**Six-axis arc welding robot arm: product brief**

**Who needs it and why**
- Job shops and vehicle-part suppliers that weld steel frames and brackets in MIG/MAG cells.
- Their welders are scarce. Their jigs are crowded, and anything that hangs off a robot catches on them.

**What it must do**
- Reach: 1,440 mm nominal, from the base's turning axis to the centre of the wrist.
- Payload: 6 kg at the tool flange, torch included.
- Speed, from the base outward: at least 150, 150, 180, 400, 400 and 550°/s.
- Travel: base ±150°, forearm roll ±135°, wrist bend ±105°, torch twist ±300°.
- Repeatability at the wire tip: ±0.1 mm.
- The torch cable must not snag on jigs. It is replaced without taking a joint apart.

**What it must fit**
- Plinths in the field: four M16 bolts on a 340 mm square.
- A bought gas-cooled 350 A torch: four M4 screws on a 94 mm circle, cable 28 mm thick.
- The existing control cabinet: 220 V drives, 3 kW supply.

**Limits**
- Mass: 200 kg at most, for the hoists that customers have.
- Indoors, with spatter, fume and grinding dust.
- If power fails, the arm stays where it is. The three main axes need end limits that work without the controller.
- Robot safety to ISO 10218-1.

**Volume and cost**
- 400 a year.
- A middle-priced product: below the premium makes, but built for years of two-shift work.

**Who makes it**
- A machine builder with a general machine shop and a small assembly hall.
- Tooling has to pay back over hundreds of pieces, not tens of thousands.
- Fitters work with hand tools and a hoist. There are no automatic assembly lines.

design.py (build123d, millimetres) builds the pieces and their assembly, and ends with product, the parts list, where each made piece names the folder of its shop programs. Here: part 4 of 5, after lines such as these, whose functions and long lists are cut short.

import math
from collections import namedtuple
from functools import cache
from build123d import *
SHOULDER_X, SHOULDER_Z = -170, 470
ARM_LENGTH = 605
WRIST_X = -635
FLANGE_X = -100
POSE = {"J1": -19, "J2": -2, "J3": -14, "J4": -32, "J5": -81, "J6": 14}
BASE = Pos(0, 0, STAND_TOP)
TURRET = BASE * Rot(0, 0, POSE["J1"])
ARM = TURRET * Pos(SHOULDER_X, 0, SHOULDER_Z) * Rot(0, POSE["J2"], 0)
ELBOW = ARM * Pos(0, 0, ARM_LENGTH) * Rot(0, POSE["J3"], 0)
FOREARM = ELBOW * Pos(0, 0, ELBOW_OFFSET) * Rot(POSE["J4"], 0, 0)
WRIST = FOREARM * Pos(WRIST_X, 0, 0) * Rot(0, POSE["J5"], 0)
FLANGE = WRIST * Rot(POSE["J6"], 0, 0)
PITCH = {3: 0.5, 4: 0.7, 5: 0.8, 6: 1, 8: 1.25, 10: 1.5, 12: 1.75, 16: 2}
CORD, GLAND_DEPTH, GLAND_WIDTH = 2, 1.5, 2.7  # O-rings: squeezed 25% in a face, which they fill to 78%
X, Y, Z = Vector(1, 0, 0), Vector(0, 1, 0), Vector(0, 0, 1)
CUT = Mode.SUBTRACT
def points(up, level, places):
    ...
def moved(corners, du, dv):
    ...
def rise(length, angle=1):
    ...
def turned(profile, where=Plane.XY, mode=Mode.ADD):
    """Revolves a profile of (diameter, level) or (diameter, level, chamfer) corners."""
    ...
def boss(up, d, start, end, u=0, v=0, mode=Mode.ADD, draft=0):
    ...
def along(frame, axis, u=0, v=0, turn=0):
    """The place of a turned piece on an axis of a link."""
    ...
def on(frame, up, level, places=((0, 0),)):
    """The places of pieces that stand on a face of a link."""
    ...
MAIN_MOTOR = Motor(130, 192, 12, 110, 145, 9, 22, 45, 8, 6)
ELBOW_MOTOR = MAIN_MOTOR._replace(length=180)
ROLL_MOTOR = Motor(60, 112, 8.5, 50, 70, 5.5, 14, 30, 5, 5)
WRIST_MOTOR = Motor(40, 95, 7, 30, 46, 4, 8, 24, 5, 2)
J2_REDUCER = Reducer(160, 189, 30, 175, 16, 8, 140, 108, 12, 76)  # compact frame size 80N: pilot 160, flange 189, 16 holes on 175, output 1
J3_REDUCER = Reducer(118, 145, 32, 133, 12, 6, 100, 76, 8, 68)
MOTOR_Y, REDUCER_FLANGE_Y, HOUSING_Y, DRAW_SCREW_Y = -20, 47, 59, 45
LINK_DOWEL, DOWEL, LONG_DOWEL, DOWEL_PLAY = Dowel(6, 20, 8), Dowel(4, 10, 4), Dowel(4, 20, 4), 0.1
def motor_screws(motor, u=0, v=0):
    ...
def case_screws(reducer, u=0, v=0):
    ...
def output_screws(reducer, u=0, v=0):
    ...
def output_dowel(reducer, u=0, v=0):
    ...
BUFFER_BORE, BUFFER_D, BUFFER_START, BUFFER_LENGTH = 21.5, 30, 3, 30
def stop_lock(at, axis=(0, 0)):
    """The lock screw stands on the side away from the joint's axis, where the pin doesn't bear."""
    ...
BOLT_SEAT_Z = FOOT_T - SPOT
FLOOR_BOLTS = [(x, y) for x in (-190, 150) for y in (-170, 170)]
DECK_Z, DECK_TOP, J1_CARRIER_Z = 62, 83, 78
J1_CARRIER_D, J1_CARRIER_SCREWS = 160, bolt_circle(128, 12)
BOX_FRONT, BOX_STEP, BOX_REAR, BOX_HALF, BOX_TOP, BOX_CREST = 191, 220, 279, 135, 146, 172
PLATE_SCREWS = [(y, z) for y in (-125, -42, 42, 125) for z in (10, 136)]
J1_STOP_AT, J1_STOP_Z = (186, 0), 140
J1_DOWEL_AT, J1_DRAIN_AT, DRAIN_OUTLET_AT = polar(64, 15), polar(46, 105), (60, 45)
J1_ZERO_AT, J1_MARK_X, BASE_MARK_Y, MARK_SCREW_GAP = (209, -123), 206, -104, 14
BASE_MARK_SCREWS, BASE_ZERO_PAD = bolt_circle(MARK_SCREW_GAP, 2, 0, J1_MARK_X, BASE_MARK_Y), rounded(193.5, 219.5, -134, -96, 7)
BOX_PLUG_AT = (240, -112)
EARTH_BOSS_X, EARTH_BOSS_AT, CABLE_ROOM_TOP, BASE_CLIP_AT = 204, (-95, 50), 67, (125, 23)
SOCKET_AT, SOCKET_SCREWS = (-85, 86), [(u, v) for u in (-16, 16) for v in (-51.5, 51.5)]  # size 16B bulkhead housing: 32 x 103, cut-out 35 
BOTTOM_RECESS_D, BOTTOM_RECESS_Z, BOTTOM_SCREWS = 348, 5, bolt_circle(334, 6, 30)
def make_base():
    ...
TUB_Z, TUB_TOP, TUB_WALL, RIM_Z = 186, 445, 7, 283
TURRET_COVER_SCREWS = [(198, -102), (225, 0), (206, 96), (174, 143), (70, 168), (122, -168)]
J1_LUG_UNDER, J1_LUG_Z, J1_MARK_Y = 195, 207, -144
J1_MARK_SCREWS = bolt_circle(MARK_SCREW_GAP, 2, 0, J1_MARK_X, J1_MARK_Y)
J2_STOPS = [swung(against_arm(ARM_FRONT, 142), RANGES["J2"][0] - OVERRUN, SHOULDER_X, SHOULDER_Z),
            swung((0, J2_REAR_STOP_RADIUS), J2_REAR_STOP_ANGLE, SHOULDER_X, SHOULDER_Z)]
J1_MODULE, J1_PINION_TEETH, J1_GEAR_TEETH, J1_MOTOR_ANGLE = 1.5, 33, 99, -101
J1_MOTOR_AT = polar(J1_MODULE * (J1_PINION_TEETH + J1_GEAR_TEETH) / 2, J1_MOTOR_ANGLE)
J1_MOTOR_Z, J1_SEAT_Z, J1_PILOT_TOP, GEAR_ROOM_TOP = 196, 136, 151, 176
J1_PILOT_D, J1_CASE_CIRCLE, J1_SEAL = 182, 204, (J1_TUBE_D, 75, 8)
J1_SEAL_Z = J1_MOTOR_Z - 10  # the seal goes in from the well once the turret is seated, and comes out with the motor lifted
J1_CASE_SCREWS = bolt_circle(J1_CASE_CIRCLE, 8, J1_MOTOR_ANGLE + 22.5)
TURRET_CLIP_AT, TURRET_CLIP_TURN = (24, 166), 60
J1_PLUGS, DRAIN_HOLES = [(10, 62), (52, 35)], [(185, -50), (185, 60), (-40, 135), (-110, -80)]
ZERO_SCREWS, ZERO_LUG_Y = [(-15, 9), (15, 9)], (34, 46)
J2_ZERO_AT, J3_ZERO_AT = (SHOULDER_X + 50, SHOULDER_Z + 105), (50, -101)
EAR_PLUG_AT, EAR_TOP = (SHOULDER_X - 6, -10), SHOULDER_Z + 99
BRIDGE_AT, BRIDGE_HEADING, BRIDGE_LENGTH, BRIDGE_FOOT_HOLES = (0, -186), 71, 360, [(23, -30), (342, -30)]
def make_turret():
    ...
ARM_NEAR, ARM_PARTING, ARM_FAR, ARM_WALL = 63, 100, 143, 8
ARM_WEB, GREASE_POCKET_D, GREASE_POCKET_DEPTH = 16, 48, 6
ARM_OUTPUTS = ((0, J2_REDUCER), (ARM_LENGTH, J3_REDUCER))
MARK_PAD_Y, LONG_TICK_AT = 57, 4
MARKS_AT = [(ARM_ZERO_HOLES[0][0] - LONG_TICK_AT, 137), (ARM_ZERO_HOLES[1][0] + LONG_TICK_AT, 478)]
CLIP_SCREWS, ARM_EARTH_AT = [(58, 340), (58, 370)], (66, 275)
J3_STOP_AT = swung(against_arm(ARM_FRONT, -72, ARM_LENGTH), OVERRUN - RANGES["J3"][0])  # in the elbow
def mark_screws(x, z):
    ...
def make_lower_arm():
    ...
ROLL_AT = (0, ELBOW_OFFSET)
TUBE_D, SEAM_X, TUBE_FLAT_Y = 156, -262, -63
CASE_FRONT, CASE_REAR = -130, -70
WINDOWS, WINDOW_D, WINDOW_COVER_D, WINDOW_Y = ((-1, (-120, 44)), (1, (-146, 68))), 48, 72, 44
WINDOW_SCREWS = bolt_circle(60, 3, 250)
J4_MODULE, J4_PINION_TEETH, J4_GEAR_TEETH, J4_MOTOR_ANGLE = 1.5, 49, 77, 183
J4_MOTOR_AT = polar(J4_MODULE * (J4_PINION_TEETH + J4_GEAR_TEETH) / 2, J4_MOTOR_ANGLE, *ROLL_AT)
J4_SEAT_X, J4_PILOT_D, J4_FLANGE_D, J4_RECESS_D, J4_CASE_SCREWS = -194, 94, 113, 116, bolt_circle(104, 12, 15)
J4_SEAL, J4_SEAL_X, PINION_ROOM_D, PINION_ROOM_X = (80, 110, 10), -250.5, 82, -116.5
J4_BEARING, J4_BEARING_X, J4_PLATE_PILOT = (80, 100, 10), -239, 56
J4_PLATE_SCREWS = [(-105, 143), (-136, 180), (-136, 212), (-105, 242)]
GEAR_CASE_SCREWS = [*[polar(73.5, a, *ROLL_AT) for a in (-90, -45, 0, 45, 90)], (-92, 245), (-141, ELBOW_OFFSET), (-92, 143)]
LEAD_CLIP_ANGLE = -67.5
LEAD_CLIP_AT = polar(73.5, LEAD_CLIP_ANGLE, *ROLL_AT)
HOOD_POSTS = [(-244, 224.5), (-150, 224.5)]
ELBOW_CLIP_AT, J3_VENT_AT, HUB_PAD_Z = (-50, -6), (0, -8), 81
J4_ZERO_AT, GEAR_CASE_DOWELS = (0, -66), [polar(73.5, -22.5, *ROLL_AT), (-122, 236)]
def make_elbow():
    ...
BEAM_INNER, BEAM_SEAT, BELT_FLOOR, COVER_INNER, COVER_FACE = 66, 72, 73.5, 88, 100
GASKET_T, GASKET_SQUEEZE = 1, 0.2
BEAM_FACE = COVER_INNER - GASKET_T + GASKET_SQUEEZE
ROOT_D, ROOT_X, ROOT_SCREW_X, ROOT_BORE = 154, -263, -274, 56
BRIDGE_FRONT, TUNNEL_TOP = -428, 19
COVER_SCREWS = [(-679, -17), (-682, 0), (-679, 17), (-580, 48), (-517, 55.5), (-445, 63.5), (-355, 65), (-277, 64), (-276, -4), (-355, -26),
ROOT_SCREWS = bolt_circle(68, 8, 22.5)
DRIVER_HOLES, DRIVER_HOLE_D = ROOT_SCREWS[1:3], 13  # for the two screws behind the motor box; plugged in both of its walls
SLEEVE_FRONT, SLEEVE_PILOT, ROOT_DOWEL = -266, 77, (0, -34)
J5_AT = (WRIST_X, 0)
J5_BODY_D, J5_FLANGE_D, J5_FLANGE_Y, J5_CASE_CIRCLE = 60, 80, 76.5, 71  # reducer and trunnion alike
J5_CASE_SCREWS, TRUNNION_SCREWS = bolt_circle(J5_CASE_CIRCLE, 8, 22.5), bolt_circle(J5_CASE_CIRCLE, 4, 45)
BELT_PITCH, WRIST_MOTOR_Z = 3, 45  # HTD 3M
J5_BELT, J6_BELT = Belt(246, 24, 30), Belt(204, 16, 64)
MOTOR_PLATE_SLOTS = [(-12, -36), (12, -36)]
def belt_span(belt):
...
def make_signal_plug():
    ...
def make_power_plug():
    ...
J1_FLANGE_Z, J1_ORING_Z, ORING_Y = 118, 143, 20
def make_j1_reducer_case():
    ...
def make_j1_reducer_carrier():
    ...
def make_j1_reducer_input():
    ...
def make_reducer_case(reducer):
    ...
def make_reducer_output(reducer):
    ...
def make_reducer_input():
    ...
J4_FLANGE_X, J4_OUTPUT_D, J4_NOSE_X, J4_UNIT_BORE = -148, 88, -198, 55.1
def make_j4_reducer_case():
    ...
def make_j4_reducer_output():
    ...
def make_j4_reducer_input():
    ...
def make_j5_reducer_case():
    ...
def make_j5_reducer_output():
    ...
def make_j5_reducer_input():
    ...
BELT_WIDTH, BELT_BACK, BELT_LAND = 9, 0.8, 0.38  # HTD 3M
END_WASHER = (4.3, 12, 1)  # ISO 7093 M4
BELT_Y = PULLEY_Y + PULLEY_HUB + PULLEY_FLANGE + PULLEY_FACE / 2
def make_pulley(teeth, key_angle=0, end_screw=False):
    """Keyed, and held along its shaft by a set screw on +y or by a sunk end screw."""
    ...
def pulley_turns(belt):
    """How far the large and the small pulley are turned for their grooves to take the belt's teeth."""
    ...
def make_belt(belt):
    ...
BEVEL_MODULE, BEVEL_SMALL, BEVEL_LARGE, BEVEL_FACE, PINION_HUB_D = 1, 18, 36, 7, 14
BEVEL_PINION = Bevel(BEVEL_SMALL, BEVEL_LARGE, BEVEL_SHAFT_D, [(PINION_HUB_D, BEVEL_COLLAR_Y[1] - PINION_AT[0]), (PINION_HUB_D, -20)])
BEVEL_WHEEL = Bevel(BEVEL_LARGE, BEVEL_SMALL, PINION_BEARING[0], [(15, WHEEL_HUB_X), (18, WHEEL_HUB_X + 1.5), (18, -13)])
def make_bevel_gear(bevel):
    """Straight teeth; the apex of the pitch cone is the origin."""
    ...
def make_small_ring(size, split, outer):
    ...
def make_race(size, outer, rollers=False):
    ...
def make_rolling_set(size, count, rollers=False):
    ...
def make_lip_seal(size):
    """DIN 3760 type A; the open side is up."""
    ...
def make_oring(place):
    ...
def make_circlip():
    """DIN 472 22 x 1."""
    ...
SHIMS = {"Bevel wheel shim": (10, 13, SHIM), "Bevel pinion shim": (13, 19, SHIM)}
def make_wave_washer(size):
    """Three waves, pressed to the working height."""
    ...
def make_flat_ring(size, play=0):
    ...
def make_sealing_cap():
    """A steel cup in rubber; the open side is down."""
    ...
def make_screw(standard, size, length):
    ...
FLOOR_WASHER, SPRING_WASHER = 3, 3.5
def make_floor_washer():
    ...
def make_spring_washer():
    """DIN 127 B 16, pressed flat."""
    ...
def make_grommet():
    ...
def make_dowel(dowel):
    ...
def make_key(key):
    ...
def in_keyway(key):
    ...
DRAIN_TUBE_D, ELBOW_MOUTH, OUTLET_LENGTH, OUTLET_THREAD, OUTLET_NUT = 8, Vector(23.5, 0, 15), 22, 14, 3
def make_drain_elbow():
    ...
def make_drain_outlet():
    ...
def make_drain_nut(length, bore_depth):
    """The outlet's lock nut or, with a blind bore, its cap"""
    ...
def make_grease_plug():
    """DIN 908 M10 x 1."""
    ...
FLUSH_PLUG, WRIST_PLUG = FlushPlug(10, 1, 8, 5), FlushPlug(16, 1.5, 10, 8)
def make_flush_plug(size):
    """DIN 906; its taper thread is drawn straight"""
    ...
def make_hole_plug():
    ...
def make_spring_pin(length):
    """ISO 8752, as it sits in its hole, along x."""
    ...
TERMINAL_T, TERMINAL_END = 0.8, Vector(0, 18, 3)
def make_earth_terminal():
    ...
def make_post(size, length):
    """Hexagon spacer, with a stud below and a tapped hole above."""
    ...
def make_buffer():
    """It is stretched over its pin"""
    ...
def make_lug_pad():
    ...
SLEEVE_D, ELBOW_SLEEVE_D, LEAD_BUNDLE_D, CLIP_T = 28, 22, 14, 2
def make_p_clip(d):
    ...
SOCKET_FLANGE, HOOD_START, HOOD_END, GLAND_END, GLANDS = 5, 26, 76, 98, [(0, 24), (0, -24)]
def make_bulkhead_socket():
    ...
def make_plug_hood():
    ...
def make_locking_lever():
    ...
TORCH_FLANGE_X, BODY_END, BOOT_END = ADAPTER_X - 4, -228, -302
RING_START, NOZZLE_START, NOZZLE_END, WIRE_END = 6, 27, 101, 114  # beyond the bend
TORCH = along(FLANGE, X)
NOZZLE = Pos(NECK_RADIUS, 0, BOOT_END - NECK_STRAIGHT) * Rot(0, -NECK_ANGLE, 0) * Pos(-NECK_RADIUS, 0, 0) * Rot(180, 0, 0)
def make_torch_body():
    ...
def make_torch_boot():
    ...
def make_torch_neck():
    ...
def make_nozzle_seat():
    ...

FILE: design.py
def make_gas_nozzle():
    with BuildPart() as nozzle:
        turned([(16, NOZZLE_START), (21, NOZZLE_START, 0.5), (21, NOZZLE_END - 18), (19, NOZZLE_END), (15, NOZZLE_END), (16, 60)])
    return nozzle.part


def make_contact_tip():
    with BuildPart() as tip:
        turned([(0, 50), (9, 50), (9, 72), (6, 72), (6, NOZZLE_END + 3, 1.5), (1.2, NOZZLE_END + 3), (1.2, WIRE_END), (0, WIRE_END)])
    return tip.part


CONDUIT_D, CONDUIT_BORE, CONDUIT_X, RIB_PITCH, RIB_DEPTH, CONDUIT_CUFF = 36, 29, (-444, -288), 6, 2.5, range(-444, -420)
BOW_RADIUS, BOW_LENGTH, BOW_LEAN = 220, 90, 30  # ahead of its cuff the conduit bows up, and leans toward the far beam
COLLAR_X, PIN_END = (-72, -8), 53


def on_the_bow(length):
    """The place on the conduit's centre line that lies a length ahead of its cuff."""
    return Pos(0, BOW_RADIUS, CONDUIT_X[0]) * Rot(math.degrees(length / BOW_RADIUS), 0, 0) * Pos(0, -BOW_RADIUS, 0)


def make_conduit():
    """It stays in the arm when the torch cable is drawn out backward, and its smooth end parts that from the motors' leads in J4."""
    end, root = COLLAR_X[0] - 1, CONDUIT_D - 2 * RIB_DEPTH
    ribs = [(d, x + dx) for x in range(*CONDUIT_X, RIB_PITCH) for dx, d in ((0, root), (1.5, root), (2.2, CONDUIT_D), (5.3, CONDUIT_D))
            if not CONDUIT_CUFF.start + 3 < x + dx < CONDUIT_CUFF.stop - 1]
    with BuildPart() as conduit:
        turned([(CONDUIT_BORE, CONDUIT_X[0]), *ribs, (CUFF_D, CONDUIT_X[1]), (CUFF_D, end, 0.5), (CONDUIT_BORE, end)])
        with BuildSketch(Plane.XY.offset(CONDUIT_X[0])):
            Circle(root / 2)
            Circle(CONDUIT_BORE / 2, mode=CUT)
        revolve(axis=Axis((0, BOW_RADIUS, CONDUIT_X[0]), X), revolution_arc=math.degrees(BOW_LENGTH / BOW_RADIUS))
        rib = turned([(root - 1, -2.4), (CONDUIT_D, -1.5), (CONDUIT_D, 1.5), (root - 1, 2.4)], mode=Mode.PRIVATE)
        with Locations(*[on_the_bow(length) for length in range(RIB_PITCH // 2, BOW_LENGTH, RIB_PITCH)]):
            add(rib)
    return conduit.part


def make_feeder_collar():
    with BuildPart() as collar:
        turned([(0, COLLAR_X[0]), (CUFF_D, COLLAR_X[0], 1), (CUFF_D, COLLAR_X[1], 1), (0, COLLAR_X[1])])
    return collar.part


def make_feeder_pin():
    with BuildPart() as pin:
        turned([(0, COLLAR_X[1]), (21, COLLAR_X[1]), (21, 12), (18, 12), (18, 34, 1), (9, 34), (9, 41), (14, 41, 0.5), (14, 48, 0.5), (7, 48), (7, PIN_END, 1), (0, PIN_END)])
        boss(Y, 9, -20, 0, 0, 2)  # gas nipple
    return pin.part


# ---------------------------------------------------------------- where the drives stand
SHOULDER = (SHOULDER_X, SHOULDER_Z)
J1_AXIS, J2_AXIS, J3_AXIS, J4_AXIS = along(TURRET, Z), along(TURRET, Y, *SHOULDER), along(ELBOW, Y), along(ELBOW, X, *ROLL_AT)
J5_AXIS, J6_AXIS, PINION_AXIS = along(FOREARM, Y, *J5_AT), along(WRIST, X), along(WRIST, X, *PINION_AT)
J1_TURN, J4_TURN = in_mesh(J1_WHEEL, J1_PINION, J1_MOTOR_ANGLE), in_mesh(J4_WHEEL, J4_PINION, J4_MOTOR_ANGLE)
J6_TURN = math.remainder(in_mesh(J6_WHEEL, J6_PINION, 180 - POSE["J6"]) + POSE["J6"] - 180, 360 / J6_PINION_TEETH)  # off the place where its key faces the trunnion
[J1_MOTOR], [J2_MOTOR], [J3_MOTOR] = on(TURRET, Z, J1_MOTOR_Z, [J1_MOTOR_AT]), on(TURRET, -Y, MOTOR_Y, [SHOULDER]), on(ELBOW, -Y, MOTOR_Y)
[J4_MOTOR] = on(ELBOW, -X, J4_MOTOR_X, [J4_MOTOR_AT])
J1_PINION_AXIS, J4_PINION_AXIS = along(TURRET, Z, *J1_MOTOR_AT, J1_TURN), along(ELBOW, X, *J4_MOTOR_AT, J4_TURN)
WRIST_MOTORS = [on(FOREARM, Y * -side, side * BEAM_SEAT, [at])[0] for side, at in WRIST_DRIVES]
BELT_LINES = [on(FOREARM, Y * side, 0, [J5_AT])[0] * Rot(0, 0, -side * math.degrees(math.atan2(z, x - WRIST_X))) for side, (x, z) in WRIST_DRIVES]
LARGE_PULLEYS, SMALL_PULLEYS = [[line * Pos(k * belt_span(belt), 0, PULLEY_Y) * Rot(0, 0, pulley_turns(belt)[k]) for line, belt in zip(BELT_LINES, (J5_BELT, J6_BELT))] for k in (0, 1)]
PINION_SHAFT_AT, BEVEL_SHAFT_AT = PINION_AXIS * Rot(0, 0, 180 + J6_TURN), along(WRIST, Y, turn=(180 - J6_TURN * BEVEL_LARGE) / BEVEL_SMALL)
PULLEY_KEY_AT = (LARGE_PULLEYS[1].inverse() * BEVEL_SHAFT_AT * Pos(X)).position
MOTOR_PLUGS = [J4_MOTOR * lead_socket(ROLL_MOTOR), *[at * lead_socket(WRIST_MOTOR) for at in WRIST_MOTORS]]
STOPS = on(BASE, Z, J1_STOP_Z, [J1_STOP_AT]) + on(TURRET, Y, HOUSING_Y, J2_STOPS) + on(ELBOW, Y, HOUSING_Y, [J3_STOP_AT])
LINK_DOWELS = on(BASE, Z, J1_CARRIER_Z, [J1_DOWEL_AT]) + [on(ARM, -Y, reducer.face, [output_dowel(reducer, 0, z)])[0] for z, reducer in ARM_OUTPUTS]
OUTPUT_FACES = [on(ARM, Y, reducer.face, [(0, z)])[0] for z, reducer in ARM_OUTPUTS]
DOWELS = [*on(ELBOW, X, CASE_REAR, GEAR_CASE_DOWELS), *on(FOREARM, X, J4_OUTPUT_X, [ROOT_DOWEL]), *on(FOREARM, -X, SLEEVE_FRONT, [ROOT_DOWEL]),
          *on(WRIST, Y, J5_OUTPUT_Y, [J5_DOWEL_AT]), *on(FLANGE, -X, ADAPTER_X, [TORCH_DOWEL])]
[DRAIN_ELBOW], [DRAIN_OUTLET] = on(BASE, -Z, DECK_Z, [J1_DRAIN_AT]), on(BASE, -X, BOX_REAR, [DRAIN_OUTLET_AT])
ARM_EARTH = on(ARM, Y, ARM_FAR + 6, [ARM_EARTH_AT])[0] * Rot(0, 0, 180)
FLUSH_PLUGS = [*on(ELBOW, X, CASE_COVER_X, J4_PLUGS), *on(ELBOW, Z, HUB_PAD_Z, [J3_VENT_AT]), *on(WRIST, -Y, -CHEEK_OUTER, [(WRIST_PLUG_X, 0)])]
[SOCKET], [EARTH_BOSS] = on(BASE, X, BOX_REAR + CONNECTOR_T, [SOCKET_AT]), on(BASE, X, EARTH_BOSS_X, [EARTH_BOSS_AT])
ARM_CLIPS, [ELBOW_CLIP] = on(ARM, Y, ARM_FAR + 6, CLIP_SCREWS), on(ELBOW, Z, HUB_PAD_Z, [ELBOW_CLIP_AT])
CONDUIT = along(FOREARM, X, turn=-BOW_LEAN)
BASE_CLIP = on(BASE, -Z, CABLE_ROOM_TOP, [BASE_CLIP_AT])[0] * Rot(0, 0, -90)
TURRET_CLIP = on(TURRET, Z, RIM_Z, [TURRET_CLIP_AT])[0] * Rot(0, 0, TURRET_CLIP_TURN)
LEAD_CLIP = on(ELBOW, X, CASE_COVER_X, [LEAD_CLIP_AT])[0] * Rot(0, 0, LEAD_CLIP_ANGLE - 90)
HOLE_PLUGS = [at for x in (BRIDGE_FRONT + rise(DRIVER_HOLES[0][1]), MOTOR_BOX_X[1] - rise(WRIST_MOTOR_Z - DRIVER_HOLES[0][1])) for at in on(FOREARM, -X, x, DRIVER_HOLES)]
LARGE_MOTORS = ((J1_MOTOR, MAIN_MOTOR, 0), (J2_MOTOR, MAIN_MOTOR, 180), (J3_MOTOR, ELBOW_MOTOR, 0))  # and how the plugs are turned
SIGNAL_PLUGS = [on(at, X, x, [(0, z)])[0] * Rot(0, 0, turn) for at, motor, turn in LARGE_MOTORS for x, z in sockets(motor)]
POWER_PLUGS = [on(at, X, POWER_SOCKET[0], [(0, POWER_SOCKET[1])])[0] * Rot(0, 0, turn) for at, _, turn in LARGE_MOTORS]
ZERO_MARKS = [*[at * Rot(0, 0, turn) for at, turn in zip(on(ARM, -Y, MARK_PAD_Y, MARKS_AT), (0, 180))],
              TURRET * Pos(J1_MARK_X, J1_MARK_Y, J1_LUG_Z) * Rot(0, 0, 90), BASE * Pos(J1_MARK_X, BASE_MARK_Y, BOX_CREST) * Rot(0, 0, 90)]
BOARD_PLUG_AT = (BOARD_AT[0] + BOARD_PLUG[0], BOARD_AT[1] + BOARD_PLUG[1])
BOARD_Z, ZERO_PLATE_Y = COVER_TOP + BOARD_POST, ZERO_LUG_Y[0] - MARK_T

# ---------------------------------------------------------------- screws: name, body, standard, size, length and places
Screws = namedtuple("Screws", "body standard size length places finish locked", defaults=["zinc steel", False])
CAP, BUTTON, FLANGED, SET, BLACK = "ISO4762", "ISO7380", "ISO7380-2", "ISO4026", "blackened steel"
SCREWS = {
    "Floor bolt": Screws("frame", CAP, 16, 50, on(BASE, Z, BOLT_SEAT_Z + FLOOR_WASHER + SPRING_WASHER, FLOOR_BOLTS), BLACK),
    "Bottom cover screw": Screws("frame", BUTTON, 4, 8, on(BASE, -Z, BOTTOM_RECESS_Z - BOTTOM_T, BOTTOM_SCREWS), locked=True),
    "Earth screw": Screws("frame", CAP, 8, 10, on(BASE, Z, BOX_TOP + 2, [BOX_PLUG_AT])),
    "Inner earth screw": Screws("frame", CAP, 5, 8, on(EARTH_BOSS, Z, TERMINAL_T)),
    "Arm earth screw": Screws("lower arm", CAP, 5, 12, on(ARM_EARTH, Z, TERMINAL_T), locked=True),
    "Base zero mark screw": Screws("frame", CAP, 4, 8, on(BASE, Z, BOX_CREST + MARK_T, BASE_MARK_SCREWS)),
    **{f"{link} clip screw": Screws(body, CAP, 6, length, [at * Pos(0, 0, CLIP_T) for at in clips], locked=True) for link, body, length, clips in (
        ("Base", "frame", 10, [BASE_CLIP]), ("Turret", "turret", 12, [TURRET_CLIP]), ("Arm", "lower arm", 12, ARM_CLIPS), ("Elbow", "elbow", 12, [ELBOW_CLIP]))},
    **{f"{link} stop screw": Screws(body, FLANGED, 5, 10, places, BLACK, locked=True) for link, body, places in (
        ("Base", "frame", on(BASE, Z, J1_STOP_Z, [stop_lock(J1_STOP_AT)])), ("Turret", "turret", on(TURRET, Y, HOUSING_Y, [stop_lock(at, SHOULDER) for at in J2_STOPS])),
        ("Elbow", "elbow", on(ELBOW, Y, HOUSING_Y, [stop_lock(J3_STOP_AT)])))},
    "Lead clip screw": Screws("elbow", CAP, 6, 20, on(LEAD_CLIP, Z, CLIP_T), locked=True),
    "Lead seal screw": Screws("forearm", CAP, 4, 12, on(FOREARM, Y, INLET_Y + PLATE_T, moved(INLET_SCREWS, *INLET_AT)), locked=True),
    "Connector plate screw": Screws("frame", CAP, 5, 10, on(BASE, X, BOX_REAR + CONNECTOR_T, PLATE_SCREWS)),
    "Socket screw": Screws("frame", CAP, 4, 10, on(SOCKET, Z, SOCKET_FLANGE, SOCKET_SCREWS)),
    "J1 carrier screw": Screws("frame", CAP, 10, 30, on(BASE, -Z, DECK_Z, J1_CARRIER_SCREWS), BLACK),
    "J1 case screw": Screws("turret", CAP, 10, 35, on(TURRET, -Z, J1_FLANGE_Z, J1_CASE_SCREWS), BLACK),
    "J1 gear screw": Screws("J1 gear", CAP, 5, 16, on(TURRET, Z, J1_WEB_TOP, J1_GEAR_SCREWS), BLACK, locked=True),
    "J1 pinion set screw": Screws("J1 rotor", SET, 5, 6, on(J1_PINION_AXIS, Y, MAIN_MOTOR.shaft / 2 + 6, [(0, J1_SET_SCREW_Z)]), BLACK, locked=True),
    "J1 motor screw": Screws("turret", CAP, 8, 25, on(J1_MOTOR, Z, MAIN_MOTOR.flange, motor_screws(MAIN_MOTOR))),
    "J2 case screw": Screws("turret", CAP, 8, 30, on(TURRET, Y, REDUCER_FLANGE_Y, case_screws(J2_REDUCER, *SHOULDER)), BLACK),
    "J2 motor screw": Screws("turret", CAP, 8, 25, on(J2_MOTOR, Z, MAIN_MOTOR.flange, motor_screws(MAIN_MOTOR))),
    "J2 draw screw": Screws("J2 rotor", CAP, 6, 35, on(J2_AXIS, Z, DRAW_SCREW_Y), BLACK, locked=True),
    "J2 output screw": Screws("lower arm", CAP, 10, 30, on(ARM, Y, J2_REDUCER.face + ARM_WEB, output_screws(J2_REDUCER)), BLACK),
    "J2 zero plate screw": Screws("turret", CAP, 4, 10, on(TURRET, -Y, ZERO_PLATE_Y, moved(ZERO_SCREWS, *J2_ZERO_AT))),
    "J1 zero mark screw": Screws("turret", CAP, 4, 8, on(TURRET, Z, J1_LUG_Z + MARK_T, J1_MARK_SCREWS)),
    "Turret cover screw": Screws("turret", CAP, 5, 10, on(TURRET, Z, COVER_TOP, TURRET_COVER_SCREWS)),
    "Board screw": Screws("turret", BUTTON, 3, 5, on(TURRET, Z, BOARD_Z + BOARD_T, moved(BOARD_SCREWS, *BOARD_AT))),
    "Battery cover screw": Screws("turret", CAP, 3, 5, on(TURRET, Z, COVER_TOP + BATTERY_T, moved(BATTERY_SCREWS, *BATTERY_AT))),
    "Bracket screw": Screws("turret", CAP, 10, 30, on(BRIDGE, Z, BRIDGE_T, BRIDGE_FOOT_HOLES), BLACK),
    "Lifting lug screw": Screws("turret", CAP, 10, 16, on(BRIDGE, -Y, -2 * BRIDGE_T, LUG_SCREWS), BLACK),
    "Arm zero mark screw": Screws("lower arm", CAP, 4, 8, on(ARM, -Y, MARK_PAD_Y - MARK_T, [p for at in MARKS_AT for p in mark_screws(*at)])),
    "J3 output screw": Screws("lower arm", CAP, 10, 30, on(ARM, Y, J3_REDUCER.face + ARM_WEB, output_screws(J3_REDUCER, 0, ARM_LENGTH)), BLACK),
    "J3 case screw": Screws("elbow", CAP, 6, 30, on(ELBOW, Y, REDUCER_FLANGE_Y, case_screws(J3_REDUCER)), BLACK),
    "J3 motor screw": Screws("elbow", CAP, 8, 25, on(J3_MOTOR, Z, ELBOW_MOTOR.flange, motor_screws(ELBOW_MOTOR))),
    "J3 draw screw": Screws("J3 rotor", CAP, 6, 35, on(J3_AXIS, Z, DRAW_SCREW_Y), BLACK, locked=True),
    "J3 zero plate screw": Screws("elbow", CAP, 4, 10, on(ELBOW, -Y, ZERO_PLATE_Y, moved([(u, -v) for u, v in ZERO_SCREWS], *J3_ZERO_AT))),
    "Window screw": Screws("elbow", BUTTON, 4, 8, [place for side, at in WINDOWS for place in on(ELBOW, Y * side, side * (WINDOW_Y + WINDOW_T), moved(WINDOW_SCREWS, *at))], locked=True),
    "J4 case screw": Screws("elbow", CAP, 4, 55, on(J4_AXIS, Z, J4_FLANGE_X, J4_CASE_SCREWS), BLACK),
    "J4 gear screw": Screws("J4 gear", CAP, 4, 45, on(J4_AXIS, Z, J4_WEB_X, J4_GEAR_SCREWS), BLACK, locked=True),
    "J4 motor screw": Screws("elbow", CAP, 5, 16, on(J4_MOTOR, Z, ROLL_MOTOR.flange, motor_screws(ROLL_MOTOR))),
    "J4 plate screw": Screws("elbow", CAP, 5, 16, on(ELBOW, -X, J4_MOTOR_X, J4_PLATE_SCREWS)),
    "J4 pinion screw": Screws("J4 rotor", CAP, 5, 25, on(J4_PINION_AXIS, Z, J4_PINION.end + PLATE_T), BLACK, locked=True),
    "Gear case screw": Screws("elbow", CAP, 4, 12, on(ELBOW, X, CASE_SCREW_X, GEAR_CASE_SCREWS)),
    "Motor cover screw": Screws("elbow", BUTTON, 4, 6, on(ELBOW, -Y, HOOD_Y, HOOD_POSTS), BLACK, locked=True),
    "Forearm screw": Screws("forearm", CAP, 5, 80, on(FOREARM, -X, ROOT_SCREW_X, ROOT_SCREWS)),
    "J5 case screw": Screws("forearm", CAP, 4, 10, on(J5_AXIS, Z, J5_FLANGE_Y, J5_CASE_SCREWS), BLACK),
    "Trunnion screw": Screws("forearm", CAP, 4, 10, on(J5_AXIS, -Z, -J5_FLANGE_Y, TRUNNION_SCREWS), BLACK),
    **{f"{joint} {name} screw": Screws("forearm", standard, 4, 10, on(FOREARM, Y * side, side * (BEAM_SEAT + PLATE_T), moved(places, *at)), locked=True)
       for joint, (side, at) in zip(("J5", "J6"), WRIST_DRIVES) for name, standard, places in (("motor", BUTTON, motor_screws(WRIST_MOTOR)), ("plate", CAP, MOTOR_PLATE_SLOTS))},
    **{f"{body} set screw": Screws(body, SET, 3, 4, on(at, Y, 8, [(0, PULLEY_HUB / 2)]), BLACK, locked=True)
       for body, at in zip(("J5 input", "J5 rotor", "J6 rotor"), LARGE_PULLEYS[:1] + SMALL_PULLEYS)},

    "Far cover screw": Screws("forearm", CAP, 4, 16, on(FOREARM, Y, COVER_FACE - COVER_SCREW_SINK, COVER_SCREWS)),
    "Near cover screw": Screws("forearm", CAP, 4, 16, on(FOREARM, -Y, COVER_SCREW_SINK - COVER_FACE, COVER_SCREWS)),
    "J5 output screw": Screws("wrist", CAP, 5, 12, on(WRIST, -Y, J5_OUTPUT_Y - 5, J5_OUTPUT_SCREWS), BLACK, locked=True),
    "Wrist ring screw": Screws("wrist", CAP, 4, 16, on(WRIST, -X, RING_FACE, RING_SCREWS), locked=True),
    "Mesh screw": Screws("wrist", SET, 4, 6, [on(WRIST, Y * side, side * ((RING_PILOT - MESH_TRAVEL) / 2 + 6), [(MESH_SCREW_X, 0)])[0] for side in (-1, 1)], locked=True),
    "Bevel wheel screw": Screws("Pinion shaft", CAP, 4, 8, on(PINION_SHAFT_AT, Z, WHEEL_WASHER_X + END_WASHER[2]), BLACK, locked=True),
    "J6 pulley screw": Screws("Bevel shaft", BUTTON, 4, 8, on(BEVEL_SHAFT_AT, -Z, PULLEY_WASHER_Y - END_WASHER[2]), BLACK, locked=True),
    "Tool flange screw": Screws("flange", CAP, 4, 16, on(FLANGE, -X, FLANGE_SCREW_X, FLANGE_SCREWS), BLACK, locked=True),
    "Adapter screw": Screws("flange", BUTTON, 5, 12, on(FLANGE, -X, ADAPTER_SCREW_X, ADAPTER_SCREWS), BLACK, locked=True),
    "Torch screw": Screws("flange", CAP, 4, 12, on(FLANGE, -X, TORCH_FLANGE_X, TORCH_SCREWS), BLACK),
}


def screws(name):
    s = SCREWS[name]
    return [at * make_screw(s.standard, s.size, s.length) for at in s.places]


def dowels(dowel, faces):
    return [at * Pos(0, 0, dowel.out - dowel.length) * make_dowel(dowel) for at in faces]


# ---------------------------------------------------------------- words for the product
def copies(name, count=1, first=1):
    return [f"{name}-{k}" for k in range(first, first + count)]


def named(*names, k=1):
    return [f"{name}-{k}" for name in names]


def parts(unit, words, k=1):
    return named(*[f"{unit} {word}" for word in words.split(", ")], k=k)


def where(frame, *at):
    return [round(v, 3) for v in (frame * Pos(*at)).position]


def way(frame, direction=Z, length=1):
    return [round(v, 6) for v in ((frame * Pos(Vector(direction).normalized() * length)).position - frame.position)]


def made(name, material, finish):
    return {name: {"folder": name.lower().replace(" ", "_"), "material": material, "finish": finish}}


def bought(title, finish, material, grams, threads=(), **more):
    return {"bought": title, "finish": finish, "material": material, "grams": grams, **({"threads": list(threads)} if threads else {}), **more}


def thread(d, up, level, depth, places=((0, 0),), pitch=None, male=False):
    return [{"male": male, "d": d, "pitch": pitch or PITCH[d], "from": list(at), "to": list(at - up * depth)} for at in points(up, level, places)]


def motor_pieces(name, motor, rating, brake, grams):
    sealed = "" if motor is WRIST_MOTOR else " with oil seal"  # the shafts of J1 to J4 stand in grease
    title = f"AC servo motor {rating}, {motor.frame} mm frame, with 24 V holding brake {brake} N m, keyed shaft{sealed}, and 23-bit absolute encoder that reports the thermal sensor in the winding"
    case = thread(4, -Z, 0, motor.flange, motor_screws(motor)) if motor is WRIST_MOTOR else []
    if motor.frame == MAIN_MOTOR.frame:
        for (x, z), (d, pitch, length) in zip([*sockets(motor), POWER_SOCKET], (SIGNAL_THREAD, SIGNAL_THREAD, POWER_THREAD)):
            case += thread(d, -X, x, length, [(0, z)], pitch, True)
    shaft = thread(DRAW_THREAD[motor.frame], -Z, -motor.shaft_length, 18) if motor.frame in DRAW_THREAD else []
    rows = (("case", "black paint", "aluminium", 0.26, case), ("stator", "copper", "electrical steel", 0.36, []), ("brake", "blackened steel", "steel", 0.14, []),
            ("encoder", "green plastic", "FR4", 0.02, []), ("rotor", "ground steel", "steel", 0.22, shaft))
    return {f"{name} {part}": bought(title, finish, material, round(grams * share), threads) for part, finish, material, share, threads in rows}


def unit_pieces(name, title, *rows):
    return {f"{name} {part}": bought(title, "ground steel", "bearing steel", grams, *threads) for part, grams, *threads in rows}


def put(what, frame, direction, travel):
    return {"put": what, "from": way(frame, direction), "travel": travel}


def group(name, first, steps, **how):
    """Builds a group on the bench, and brings it in."""
    return [{"group": name, "steps": [{"put": first}, *steps]}, {**how, "put": ["@" + name]}]


def coming(frame, direction, travel):
    return {"from": way(frame, direction), "travel": travel}


def drive_in(name, chosen=slice(None)):
    s = SCREWS[name]
    return put(copies(name, len(s.places))[chosen], s.places[chosen][0], Z, s.length + 1)


def hinge(name, carrier, body, axis, **more):
    return {"name": name, "type": "hinge", "on": carrier, "moves": body, "at": where(axis), "axis": way(axis), **more}


FRAMES = {"frame": BASE, "turret": TURRET, "lower arm": ARM, "elbow": ELBOW, "forearm": FOREARM, "wrist": WRIST, "flange": FLANGE}


def via(body, *stations):
    """Points of a cable in a link's frame, each with its direction."""
    return [[body, where(FRAMES[body], *at), way(FRAMES[body], heading)] for at, heading in stations]


def into(body, plug, tail, elbow):
    return [[body, where(plug, tail, 0, elbow), way(plug, -X)]]


def cable(d, *runs, finish="black rubber"):
    return {"d": d, "finish": finish, "through": [station for run in runs for station in run]}


if __name__ == "__main__":
    main_motor, j3_motor, j4_motor, wrist_motor = [
        {"case": case(motor), "rotor": make_rotor(motor), **{name: make_motor_ring(motor, name) for name in MOTOR_BANDS}}
        for motor, case in ((MAIN_MOTOR, make_large_motor_case), (ELBOW_MOTOR, make_large_motor_case), (ROLL_MOTOR, make_small_motor_case), (WRIST_MOTOR, make_small_motor_case))]
    signal_plug, power_plug, grease_plug, floor_washer, spring_washer = make_signal_plug(), make_power_plug(), make_grease_plug(), make_floor_washer(), make_spring_washer()
    zero_plate, zero_mark, window_cover, motor_plate, p_clip = make_zero_plate(), make_zero_mark(), make_window_cover(), make_wrist_motor_plate(), make_p_clip(SLEEVE_D)
    board_post, hood_post, reducer_input, cable_bush = make_post(3, BOARD_POST), make_post(4, HOOD_POST), make_reducer_input(), make_cable_bush()
    flush_plug, hole_plug, earth_terminal, motor_plug, stop_pin, buffer = make_flush_plug(FLUSH_PLUG), make_hole_plug(), make_earth_terminal(), make_motor_plug(), make_stop_pin(), make_buffer()
    inner_6900, outer_6900 = make_small_ring(PINION_BEARING, 13.8, False), make_small_ring(PINION_BEARING, 13.8, True)
    wheel_shim, pinion_shim, cover_gasket = *[make_flat_ring(size, PLAY) for size in SHIMS.values()], make_cover_gasket()
    j4_bearing, j5_bearing, j6_bearing = J4_AXIS * Pos(0, 0, J4_BEARING_X - J4_BEARING[2]), J5_AXIS * Pos(0, 0, -CHEEK_OUTER), J6_AXIS * Pos(0, 0, J6_FRONT_X)
    plug_bearing = J5_AXIS * Pos(0, 0, PLUG_BEARING_Y)

    assembly = Compound(children=[
        BASE * make_base(),  # Base-1
        *[at * floor_washer for at in on(BASE, Z, BOLT_SEAT_Z, FLOOR_BOLTS)],  # Floor washer
        *[at * spring_washer for at in on(BASE, Z, BOLT_SEAT_Z + FLOOR_WASHER, FLOOR_BOLTS)],  # Spring washer
        BASE * Pos(0, 0, BOTTOM_RECESS_Z - BOTTOM_T) * make_bottom_cover(),  # Bottom cover-1
        on(BASE, X, BOX_REAR)[0] * make_connector_plate(),  # Connector plate-1
        SOCKET * make_bulkhead_socket(),  # Connector socket-1
        SOCKET * make_plug_hood(),  # Connector hood-1
        SOCKET * make_locking_lever(),  # Connector lever-1
        *[at * stop_pin for at in STOPS],  # Stop pin
        *[at * Pos(0, 0, BUFFER_START) * buffer for at in STOPS],  # Buffer
        *dowels(LINK_DOWEL, LINK_DOWELS),  # Link dowel
        *dowels(DOWEL, DOWELS),  # Dowel
        DRAIN_ELBOW * make_drain_elbow(),  # Drain elbow-1
        DRAIN_OUTLET * make_drain_outlet(),  # Drain outlet-1
        on(DRAIN_OUTLET, -Z, -CONNECTOR_T)[0] * make_drain_nut(OUTLET_NUT, OUTLET_NUT),  # Drain nut-1
        on(DRAIN_OUTLET, -Z, -CONNECTOR_T - OUTLET_NUT)[0] * make_drain_nut(11, 8),  # Drain cap-1
        *[at * earth_terminal for at in (EARTH_BOSS, ARM_EARTH)],  # Earth terminal
        BASE * make_j1_guard_tube(),  # J1 guard tube-1
        BASE * make_j1_reducer_carrier(),  # J1 reducer carrier-1
        J1_AXIS * make_j1_reducer_case(),  # J1 reducer case-1
        J1_AXIS * make_j1_reducer_input(),  # J1 reducer input-1
        J1_AXIS * Pos(0, 0, J1_ORING_Z) * make_oring("J1"),  # J1 O-ring-1
        BASE * Pos(0, 0, J1_CARRIER_Z + GLAND_DEPTH / 2) * make_oring("Carrier"),  # Carrier O-ring-1
        J1_AXIS * make_j1_centre_gear(),  # J1 centre gear-1
        J1_PINION_AXIS * make_j1_pinion(),  # J1 pinion-1
        on(TURRET, -Z, J1_SEAL_Z + J1_SEAL[2])[0] * make_lip_seal(J1_SEAL),  # J1 seal-1
        TURRET * make_turret(),  # Turret-1
        *[at * main_motor["case"] for at in (J1_MOTOR, J2_MOTOR)],  # Main motor case
        *[at * main_motor["stator"] for at in (J1_MOTOR, J2_MOTOR)],  # Main motor stator
        *[at * main_motor["brake"] for at in (J1_MOTOR, J2_MOTOR)],  # Main motor brake
        *[at * main_motor["encoder"] for at in (J1_MOTOR, J2_MOTOR)],  # Main motor encoder
        *[at * main_motor["rotor"] for at in (J1_MOTOR * Rot(0, 0, J1_TURN), J2_MOTOR)],  # Main motor rotor
        *[at * signal_plug for at in SIGNAL_PLUGS],  # Signal plug
        *[at * power_plug for at in POWER_PLUGS],  # Power plug
        *[at * grease_plug for at in on(TURRET, Z, J1_MOTOR_Z, J1_PLUGS) + on(TURRET, Z, EAR_TOP, [EAR_PLUG_AT]) + [face * Pos(0, 0, ARM_WEB) for face in OUTPUT_FACES]],  # Grease plug
        TURRET * Pos(0, 0, RIM_Z) * make_turret_cover(),  # Turret cover-1
        TURRET * Pos(*BATTERY_LEAD_AT, RIM_Z) * make_grommet(),  # Grommet-1
        *[at * board_post for at in on(TURRET, Z, COVER_TOP, moved(BOARD_SCREWS, *BOARD_AT))],  # Board post
        TURRET * Pos(*BOARD_AT, BOARD_Z) * make_battery_board(),  # Battery board-1
        TURRET * Pos(*BATTERY_AT, COVER_TOP) * make_battery_cover(),  # Battery cover-1
        BRIDGE * make_transport_bracket(),  # Transport bracket-1
        on(BRIDGE, -Y, -BRIDGE_T)[0] * make_lifting_lug(),  # Lifting lug-1
        on(BRIDGE, -Y, -2 * BRIDGE_T, [BLOCK_AT])[0] * make_lug_pad(),  # Lug pad-1
        *[at * zero_plate for at in on(TURRET, -Y, ZERO_LUG_Y[0], [J2_ZERO_AT]) + on(ELBOW, Y, ZERO_PLATE_Y, [J3_ZERO_AT])],  # Zero plate
        *[at * zero_mark for at in ZERO_MARKS],  # Zero mark
        J2_AXIS * make_reducer_case(J2_REDUCER),  # J2 reducer case-1
        along(ARM, Y) * make_reducer_output(J2_REDUCER),  # J2 reducer output-1
        J2_AXIS * reducer_input,  # J2 reducer input-1
        J2_AXIS * Pos(0, 0, ORING_Y) * make_oring("J2"),  # J2 O-ring-1
        ARM * make_lower_arm(),  # Lower arm-1
        *[at * p_clip for at in (*ARM_CLIPS, BASE_CLIP, TURRET_CLIP)],  # Harness clip
        ELBOW_CLIP * make_p_clip(ELBOW_SLEEVE_D),  # Elbow clip-1
        J3_AXIS * make_reducer_case(J3_REDUCER),  # J3 reducer case-1
        along(ARM, Y, 0, ARM_LENGTH) * make_reducer_output(J3_REDUCER),  # J3 reducer output-1
        J3_AXIS * reducer_input,  # J3 reducer input-1
        J3_AXIS * Pos(0, 0, ORING_Y) * make_oring("J3"),  # J3 O-ring-1
        *[at * Pos(0, 0, -GLAND_DEPTH / 2) * make_oring("Output") for at in OUTPUT_FACES],  # Output O-ring
        *[at * Pos(0, 0, -GLAND_DEPTH / 2) * make_oring("Motor") for at, *_ in LARGE_MOTORS],  # Motor O-ring
        ELBOW * make_elbow(),  # Elbow-1
        J3_MOTOR * j3_motor["case"],  # J3 motor case-1
        J3_MOTOR * j3_motor["stator"],  # J3 motor stator-1
        J3_MOTOR * j3_motor["brake"],  # J3 motor brake-1
        J3_MOTOR * j3_motor["encoder"],  # J3 motor encoder-1
        J3_MOTOR * j3_motor["rotor"],  # J3 motor rotor-1
        *[at * window_cover for y, (_, place) in zip((-WINDOW_Y, WINDOW_Y + WINDOW_T), WINDOWS) for at in on(ELBOW, -Y, y, [place])],  # Window cover
        J4_MOTOR * j4_motor["case"],  # J4 motor case-1
        J4_MOTOR * j4_motor["stator"],  # J4 motor stator-1
        J4_MOTOR * j4_motor["brake"],  # J4 motor brake-1
        J4_MOTOR * j4_motor["encoder"],  # J4 motor encoder-1
        J4_MOTOR * Rot(0, 0, -J4_TURN) * j4_motor["rotor"],  # J4 motor rotor-1
        ELBOW * make_j4_motor_plate(),  # J4 motor plate-1
        *[at * hood_post for at in on(ELBOW, -Y, TUBE_FLAT_Y, HOOD_POSTS)],  # Motor cover post
        on(ELBOW, -Y, HOOD_Y)[0] * make_j4_motor_cover(),  # J4 motor cover-1
        J4_PINION_AXIS * make_j4_pinion(),  # J4 pinion-1
        J4_PINION_AXIS * Pos(0, 0, J4_PINION.end) * make_pinion_washer(),  # Pinion washer-1
        J4_AXIS * make_j4_gear(),  # J4 gear-1
        J4_AXIS * make_j4_reducer_case(),  # J4 reducer case-1
        J4_AXIS * make_j4_reducer_input(),  # J4 reducer input-1
        along(FOREARM, X) * make_j4_reducer_output(),  # J4 reducer output-1
        along(FOREARM, X) * make_j4_sleeve(),  # J4 sleeve-1
        j4_bearing * make_race(J4_BEARING, True),  # J4 bearing outer ring-1
        j4_bearing * make_rolling_set(J4_BEARING, 32),  # J4 bearing balls-1
        j4_bearing * make_race(J4_BEARING, False),  # J4 bearing inner ring-1
        J4_AXIS * Pos(0, 0, J4_SEAL_X - J4_SEAL[2]) * make_lip_seal(J4_SEAL),  # J4 seal-1
        ELBOW * make_gear_case_cover(),  # Gear case cover-1
        along(FOREARM, X) * make_j4_guard_tube(),  # J4 guard tube-1
        on(J4_AXIS, -Z, J4_TUBE_SEAL_X)[0] * make_lip_seal(J4_TUBE_SEAL),  # J4 tube seal-1
        LEAD_CLIP * make_p_clip(LEAD_BUNDLE_D),  # Lead clip-1
        *[at * flush_plug for at in FLUSH_PLUGS],  # Flush plug
        on(ELBOW, X, CASE_COVER_X - PINION_CAP[1], [J4_MOTOR_AT])[0] * make_sealing_cap(),  # Pinion cap-1
        FOREARM * make_forearm(),  # Forearm-1
        *[at * hole_plug for at in HOLE_PLUGS],  # Hole plug
        on(FOREARM, Y, INLET_Y - LEAD_SEAL_T + LEAD_SEAL_SQUEEZE, [INLET_AT])[0] * make_lead_seal(),  # Lead seal-1
        on(FOREARM, Y, INLET_Y, [INLET_AT])[0] * make_lead_seal_plate(),  # Lead seal plate-1
        *[on(FOREARM, -Y, y)[0] * cover_gasket for y in (BEAM_FACE + GASKET_T, -BEAM_FACE)],  # Cover gasket
        FOREARM * make_far_cover(),  # Far cover-1
        FOREARM * make_near_cover(),  # Near cover-1
        *[at * wrist_motor["case"] for at in WRIST_MOTORS],  # Wrist motor case
        *[at * wrist_motor["stator"] for at in WRIST_MOTORS],  # Wrist motor stator
        *[at * wrist_motor["brake"] for at in WRIST_MOTORS],  # Wrist motor brake
        *[at * wrist_motor["encoder"] for at in WRIST_MOTORS],  # Wrist motor encoder
        *[on(at, -Z, BEAM_SEAT - PULLEY_Y)[0] * wrist_motor["rotor"] for at in SMALL_PULLEYS],  # Wrist motor rotor
        *[at * motor_plug for at in MOTOR_PLUGS],  # Motor plug
        *[on(FOREARM, -Y, y, [at])[0] * motor_plate for y, at in ((BEAM_SEAT + PLATE_T, J5_MOTOR_AT), (-BEAM_SEAT, J6_MOTOR_AT))],  # Wrist motor plate
        SMALL_PULLEYS[0] * make_pulley(J5_BELT.small),  # J5 motor pulley-1
        LARGE_PULLEYS[0] * make_pulley(J5_BELT.large),  # J5 driven pulley-1
        BELT_LINES[0] * Pos(0, 0, BELT_Y - BELT_WIDTH / 2) * make_belt(J5_BELT),  # J5 belt-1
        SMALL_PULLEYS[1] * make_pulley(J6_BELT.small),  # J6 motor pulley-1
        LARGE_PULLEYS[1] * make_pulley(J6_BELT.large, math.degrees(math.atan2(PULLEY_KEY_AT.Y, PULLEY_KEY_AT.X)), True),  # J6 driven pulley-1
        BELT_LINES[1] * Pos(0, 0, BELT_Y - BELT_WIDTH / 2) * make_belt(J6_BELT),  # J6 belt-1
        J5_AXIS * make_j5_reducer_case(),  # J5 reducer case-1
        LARGE_PULLEYS[0] * Pos(0, 0, -PULLEY_Y) * make_j5_reducer_input(),  # J5 reducer input-1
        along(WRIST, Y) * make_j5_reducer_output(),  # J5 reducer output-1
        J5_AXIS * make_trunnion(),  # Trunnion-1
        j5_bearing * make_race(J5_BEARING, True),  # J5 bearing outer ring-1
        j5_bearing * make_rolling_set(J5_BEARING, 28),  # J5 bearing balls-1
        j5_bearing * make_race(J5_BEARING, False),  # J5 bearing inner ring-1
        WRIST * make_wrist_housing(),  # Wrist housing-1
        BEVEL_SHAFT_AT * make_bevel_shaft(),  # Bevel shaft-1
        BEVEL_SHAFT_AT * Pos(0, 0, PINION_AT[0]) * make_bevel_gear(BEVEL_PINION),  # Bevel pinion-1
        PINION_SHAFT_AT * make_bevel_gear(BEVEL_WHEEL),  # Bevel wheel-1
        BEVEL_SHAFT_AT * Pos(0, 0, PINION_PIN_Y) * make_spring_pin(PINION_HUB_D),  # Spring pin-1
        PINION_SHAFT_AT * in_keyway(WHEEL_KEY) * make_key(WHEEL_KEY),  # Bevel wheel key-1
        BEVEL_SHAFT_AT * in_keyway(PULLEY_KEY) * make_key(PULLEY_KEY),  # J6 pulley key-1
        *[at * make_flat_ring(END_WASHER) for at in on(PINION_SHAFT_AT, Z, WHEEL_WASHER_X) + on(BEVEL_SHAFT_AT, -Z, PULLEY_WASHER_Y)],  # End washer
        PINION_AXIS * Pos(0, 0, PINION_STACK_X) * wheel_shim,  # Bevel wheel shim-1
        J5_AXIS * Pos(0, 0, TRUNNION_SHOULDER_Y) * pinion_shim,  # Bevel pinion shim-1
        PINION_AXIS * Pos(0, 0, PINION_STACK_X) * make_wave_washer(LARGE_WAVE),  # Large wave washer-1
        along(WRIST, Y) * Pos(0, 0, PLUG_SEAT_Y - SMALL_WAVE.high) * make_wave_washer(SMALL_WAVE),  # Small wave washer-1
        on(WRIST, X, CHEEK_R - 1, [PINION_AT])[0] * make_flush_plug(WRIST_PLUG),  # Wrist plug-1
        J5_AXIS * make_bevel_plug(),  # Bevel plug-1
        plug_bearing * make_race(PLUG_BEARING, True),  # Bearing 684 outer ring-1
        plug_bearing * make_rolling_set(PLUG_BEARING, 9),  # Bearing 684 balls-1
        plug_bearing * make_race(PLUG_BEARING, False),  # Bearing 684 inner ring-1
        J5_AXIS * Pos(0, 0, TRUNNION_BEARING_Y) * make_small_ring(TRUNNION_BEARING, 11.5, True),  # Bearing 698 outer ring-1
        J5_AXIS * Pos(0, 0, TRUNNION_BEARING_Y) * make_small_ring(TRUNNION_BEARING, 11.5, False),  # Bearing 698 inner ring-1
        *[PINION_AXIS * Pos(0, 0, x) * outer_6900 for x in PINION_BEARINGS_X],  # Bearing 6900 outer ring
        *[PINION_AXIS * Pos(0, 0, x) * inner_6900 for x in PINION_BEARINGS_X],  # Bearing 6900 inner ring
        PINION_AXIS * make_bearing_spacer(),  # Bearing spacer-1
        PINION_AXIS * Pos(0, 0, PINION_BEARINGS_X[0] - 1) * make_circlip(),  # Circlip-1
        PINION_SHAFT_AT * make_j6_pinion_shaft(),  # J6 pinion shaft-1

        on(WRIST, -X, GEAR_ROOM_X + J6_NECK_SEAL[2] + 0.5)[0] * make_lip_seal(J6_NECK_SEAL),  # J6 neck seal-1
        TORCH * make_j6_hollow_gear(),  # J6 hollow gear-1
        j6_bearing * make_race(J6_BEARING, True, True),  # J6 bearing outer ring-1
        j6_bearing * make_rolling_set(J6_BEARING, 28, True),  # J6 bearing rollers-1
        j6_bearing * make_race(J6_BEARING, False, True),  # J6 bearing inner ring-1
        WRIST * make_wrist_ring(),  # Wrist ring-1
        J6_AXIS * Pos(0, 0, RING_GLAND_X - GLAND_DEPTH / 2) * make_oring("J6"),  # J6 O-ring-1
        J6_AXIS * Pos(0, 0, RING_FACE + 0.5) * make_lip_seal(RING_SEAL),  # J6 flange seal-1
        TORCH * make_tool_flange(),  # Tool flange-1
        *dowels(LONG_DOWEL, on(FLANGE, -X, FLANGE_X, [FLANGE_DOWEL])),  # Flange dowel
        TORCH * make_torch_adapter(),  # Torch adapter-1
        TORCH * make_torch_body(),  # Torch body-1
        TORCH * make_torch_boot(),  # Torch boot-1
        TORCH * make_torch_neck(),  # Torch neck-1
        TORCH * NOZZLE * make_nozzle_seat(),  # Torch nozzle seat-1
        TORCH * NOZZLE * make_gas_nozzle(),  # Torch nozzle-1
        TORCH * NOZZLE * make_contact_tip(),  # Torch contact tip-1
        CONDUIT * make_conduit(),  # Conduit-1
        *[at * Rot(0, 0, BUSH_TURN) * cable_bush for at in (along(FOREARM, X) * Pos(0, 0, ROOT_SCREW_X), J4_AXIS * Pos(0, 0, CASE_REAR))],  # Cable bush
        J4_AXIS * make_feeder_collar(),  # Feeder plug collar-1
        J4_AXIS * make_feeder_pin(),  # Feeder plug pin-1
        *screws("Floor bolt"),  # Floor bolt
        *screws("Bottom cover screw"),  # Bottom cover screw
        *screws("Earth screw"),  # Earth screw
        *screws("Inner earth screw"),  # Inner earth screw
        *screws("Arm earth screw"),  # Arm earth screw
        *screws("Base zero mark screw"),  # Base zero mark screw
        *screws("Base clip screw"),  # Base clip screw
        *screws("Turret clip screw"),  # Turret clip screw
        *screws("Arm clip screw"),  # Arm clip screw
        *screws("Elbow clip screw"),  # Elbow clip screw
        *screws("Base stop screw"),  # Base stop screw
        *screws("Turret stop screw"),  # Turret stop screw
        *screws("Elbow stop screw"),  # Elbow stop screw
        *screws("Lead clip screw"),  # Lead clip screw
        *screws("Lead seal screw"),  # Lead seal screw
        *screws("Connector plate screw"),  # Connector plate screw
        *screws("Socket screw"),  # Socket screw
        *screws("J1 carrier screw"),  # J1 carrier screw
        *screws("J1 case screw"),  # J1 case screw
        *screws("J1 gear screw"),  # J1 gear screw
        *screws("J1 pinion set screw"),  # J1 pinion set screw
        *screws("J1 motor screw"),  # J1 motor screw
        *screws("J2 case screw"),  # J2 case screw
        *screws("J2 motor screw"),  # J2 motor screw
        *screws("J2 draw screw"),  # J2 draw screw
        *screws("J2 output screw"),  # J2 output screw
        *screws("J2 zero plate screw"),  # J2 zero plate screw
        *screws("J1 zero mark screw"),  # J1 zero mark screw
        *screws("Turret cover screw"),  # Turret cover screw
        *screws("Board screw"),  # Board screw
        *screws("Battery cover screw"),  # Battery cover screw
        *screws("Bracket screw"),  # Bracket screw
        *screws("Lifting lug screw"),  # Lifting lug screw
        *screws("Arm zero mark screw"),  # Arm zero mark screw
        *screws("J3 output screw"),  # J3 output screw
        *screws("J3 case screw"),  # J3 case screw
        *screws("J3 motor screw"),  # J3 motor screw
        *screws("J3 draw screw"),  # J3 draw screw
        *screws("J3 zero plate screw"),  # J3 zero plate screw
        *screws("Window screw"),  # Window screw
        *screws("J4 case screw"),  # J4 case screw
        *screws("J4 gear screw"),  # J4 gear screw
        *screws("J4 motor screw"),  # J4 motor screw
        *screws("J4 plate screw"),  # J4 plate screw
        *screws("J4 pinion screw"),  # J4 pinion screw
        *screws("Gear case screw"),  # Gear case screw
        *screws("Motor cover screw"),  # Motor cover screw
        *screws("Forearm screw"),  # Forearm screw
        *screws("J5 case screw"),  # J5 case screw
        *screws("Trunnion screw"),  # Trunnion screw
        *screws("J5 motor screw"),  # J5 motor screw
        *screws("J5 plate screw"),  # J5 plate screw
        *screws("J6 motor screw"),  # J6 motor screw
        *screws("J6 plate screw"),  # J6 plate screw
        *screws("J5 input set screw"),  # J5 input set screw
        *screws("J5 rotor set screw"),  # J5 rotor set screw
        *screws("J6 rotor set screw"),  # J6 rotor set screw
        *screws("Far cover screw"),  # Far cover screw
        *screws("Near cover screw"),  # Near cover screw
        *screws("J5 output screw"),  # J5 output screw
        *screws("Wrist ring screw"),  # Wrist ring screw
        *screws("Mesh screw"),  # Mesh screw
        *screws("Bevel wheel screw"),  # Bevel wheel screw
        *screws("J6 pulley screw"),  # J6 pulley screw
        *screws("Tool flange screw"),  # Tool flange screw
        *screws("Adapter screw"),  # Adapter screw
        *screws("Torch screw"),  # Torch screw
    ])

    IRON, CAST_ALU, ALU, STEEL, GEAR_STEEL, C45 = "ductile iron", "aluminium A356", "aluminium 6061-T6", "mild steel S235", "case-hardening steel 16MnCr5", "steel C45"
    WHITE, YELLOW = "#e4e5e6 paint", "#f2a900 paint"
    TORCH_TITLE = "through-arm MIG torch 350 A, gas-cooled, with shock sensor and an endlessly turning plug-in joint for its cable"
    CONNECTOR_TITLE = "heavy-duty connector set size 16B, 500 V, modules with 40 A contacts for J1 and J2, 16 A for J3 to J6 and the brakes, and signal contacts, two M25 glands"
    BEVEL_TITLE = "straight bevel gear module 1, {} teeth, hardened and lapped as a 2:1 set, bore {}, {}"
    FIXED_MOTOR, WHOLE_MOTOR, RACES = "case, stator, brake, encoder", "case, stator, brake, encoder, rotor", "outer ring, inner ring"
    TORCH_PARTS = "body, boot, neck, nozzle seat, nozzle, contact tip"

    pieces = {}
    for material, finish, names in (
            (IRON, WHITE, ["Base", "Turret"]),
            (CAST_ALU, WHITE, ["Lower arm", "Elbow", "Forearm", "Wrist housing"]),
            (ALU, WHITE, ["Far cover", "Near cover", "Gear case cover", "J4 motor plate", "Wrist ring"]),
            (ALU, "aluminium", ["Bevel plug"]),
            ("phenolic laminate", "black plastic", ["Torch adapter"]),
            (GEAR_STEEL, "ground steel", ["J1 centre gear", "J1 pinion", "J4 gear", "J4 pinion", "J6 pinion shaft"]),
            ("alloy steel 42CrMo4", "ground steel", ["J6 hollow gear"]),
            (C45, "steel", ["J1 guard tube", "J4 guard tube", "J4 sleeve", "Trunnion", "Bevel shaft", "Bearing spacer", "Tool flange"]),
            (STEEL, WHITE, ["Connector plate", "Bottom cover", "Turret cover", "Window cover"]),
            (STEEL, YELLOW, ["Transport bracket", "Lifting lug"]),
            ("structural steel S355", BLACK, ["Stop pin"]),
            (STEEL, "zinc steel", ["Wrist motor plate", "Pinion washer", "Lead seal plate"]),
            ("steel DC01", WHITE, ["Battery cover"]),
            ("steel DC01", "black paint", ["J4 motor cover"]),
            ("stainless steel 304", "stainless steel", ["Zero plate", "Zero mark"]),
            ("rubber NBR", "black rubber", ["Cable bush", "Lead seal", "Cover gasket"]),
            ("FR4", "green plastic", ["Battery board"])):
        for name in names:
            pieces |= made(name, material, finish)
    pieces |= {name: {"bought": f"{s.standard} M{s.size}x{s.length}" + ", thread lock" * s.locked, "finish": s.finish} for name, s in SCREWS.items()}
    pieces |= {name: bought(f"flanged button head screw ISO 7380-2 M{s.size} x {s.length}, 10.9, thread lock", s.finish, "steel", 2.6, thread(s.size, Z, 0, s.length, male=True))
               for name, s in SCREWS.items() if s.standard == FLANGED}
    pieces["Floor bolt"]["hosted"] = True
    pieces |= {
        **motor_pieces("Main motor", MAIN_MOTOR, "220 V 2 kW 6.4 N m", 12, 8200),
        **motor_pieces("J3 motor", ELBOW_MOTOR, "220 V 1 kW 3.2 N m", 12, 6200),
        **motor_pieces("J4 motor", ROLL_MOTOR, "220 V 400 W 1.27 N m", 1.5, 1600),
        **motor_pieces("Wrist motor", WRIST_MOTOR, "220 V 100 W 0.32 N m", 0.32, 600),
        **unit_pieces("J1 reducer", "hollow cycloidal reducer 35:1, 490 N m, with main bearings", ("case", 3900), ("carrier", 7400, thread(10, -Z, J1_CARRIER_Z, 18, J1_CARRIER_SCREWS)),
                      ("input", 2100, thread(5, Z, J1_INPUT_TOP, 13, J1_GEAR_SCREWS))),
        **unit_pieces("J2 reducer", "two-stage cycloidal reducer, frame size 80N, 129:1, 784 N m and 1960 in starting and stopping, with main bearings", ("case", 3100),
                      ("output", 5800, thread(10, Z, J2_REDUCER.face, 17, output_screws(J2_REDUCER))), ("input", 480)),
        **unit_pieces("J3 reducer", "two-stage cycloidal reducer 105:1, 245 N m, with main bearings", ("case", 1600), ("output", 3100, thread(10, Z, J3_REDUCER.face, 17, output_screws(J3_REDUCER))), ("input", 480)),
        **unit_pieces("J4 reducer", "large-bore strain wave reducer FBS-32-50-2UH, 113 outside, bore 55.1, 50:1, 67 N m on average and 151 at most, with output bearing", ("case", 1300),
                      ("output", 560, thread(5, -Z, J4_OUTPUT_X, 11, ROOT_SCREWS)), ("input", 340, thread(4, Z, J4_INPUT_X, 13, J4_GEAR_SCREWS))),
        **unit_pieces("J5 reducer", "high-torque strain wave reducer size 17, 50:1, 21 N m, with output bearing", ("case", 410), ("output", 230, thread(5, -Z, J5_OUTPUT_Y, 9, J5_OUTPUT_SCREWS)), ("input", 170)),
        **unit_pieces("J4 bearing", "deep groove ball bearing 6816, 80 x 100 x 10", ("outer ring", 75), ("inner ring", 65), ("balls", 18)),
        **unit_pieces("J5 bearing", "sealed deep groove ball bearing 6808-2RS, 40 x 52 x 7", ("outer ring", 15), ("inner ring", 13), ("balls", 3)),
        **unit_pieces("J6 bearing", "crossed roller bearing 70 x 100 x 13, 27.7 kN", ("outer ring", 135), ("inner ring", 115), ("rollers", 65)),
        **unit_pieces("Bearing 684", "shielded deep groove ball bearing 684ZZ, 4 x 9 x 4", ("outer ring", 0.6), ("inner ring", 0.3), ("balls", 0.1)),
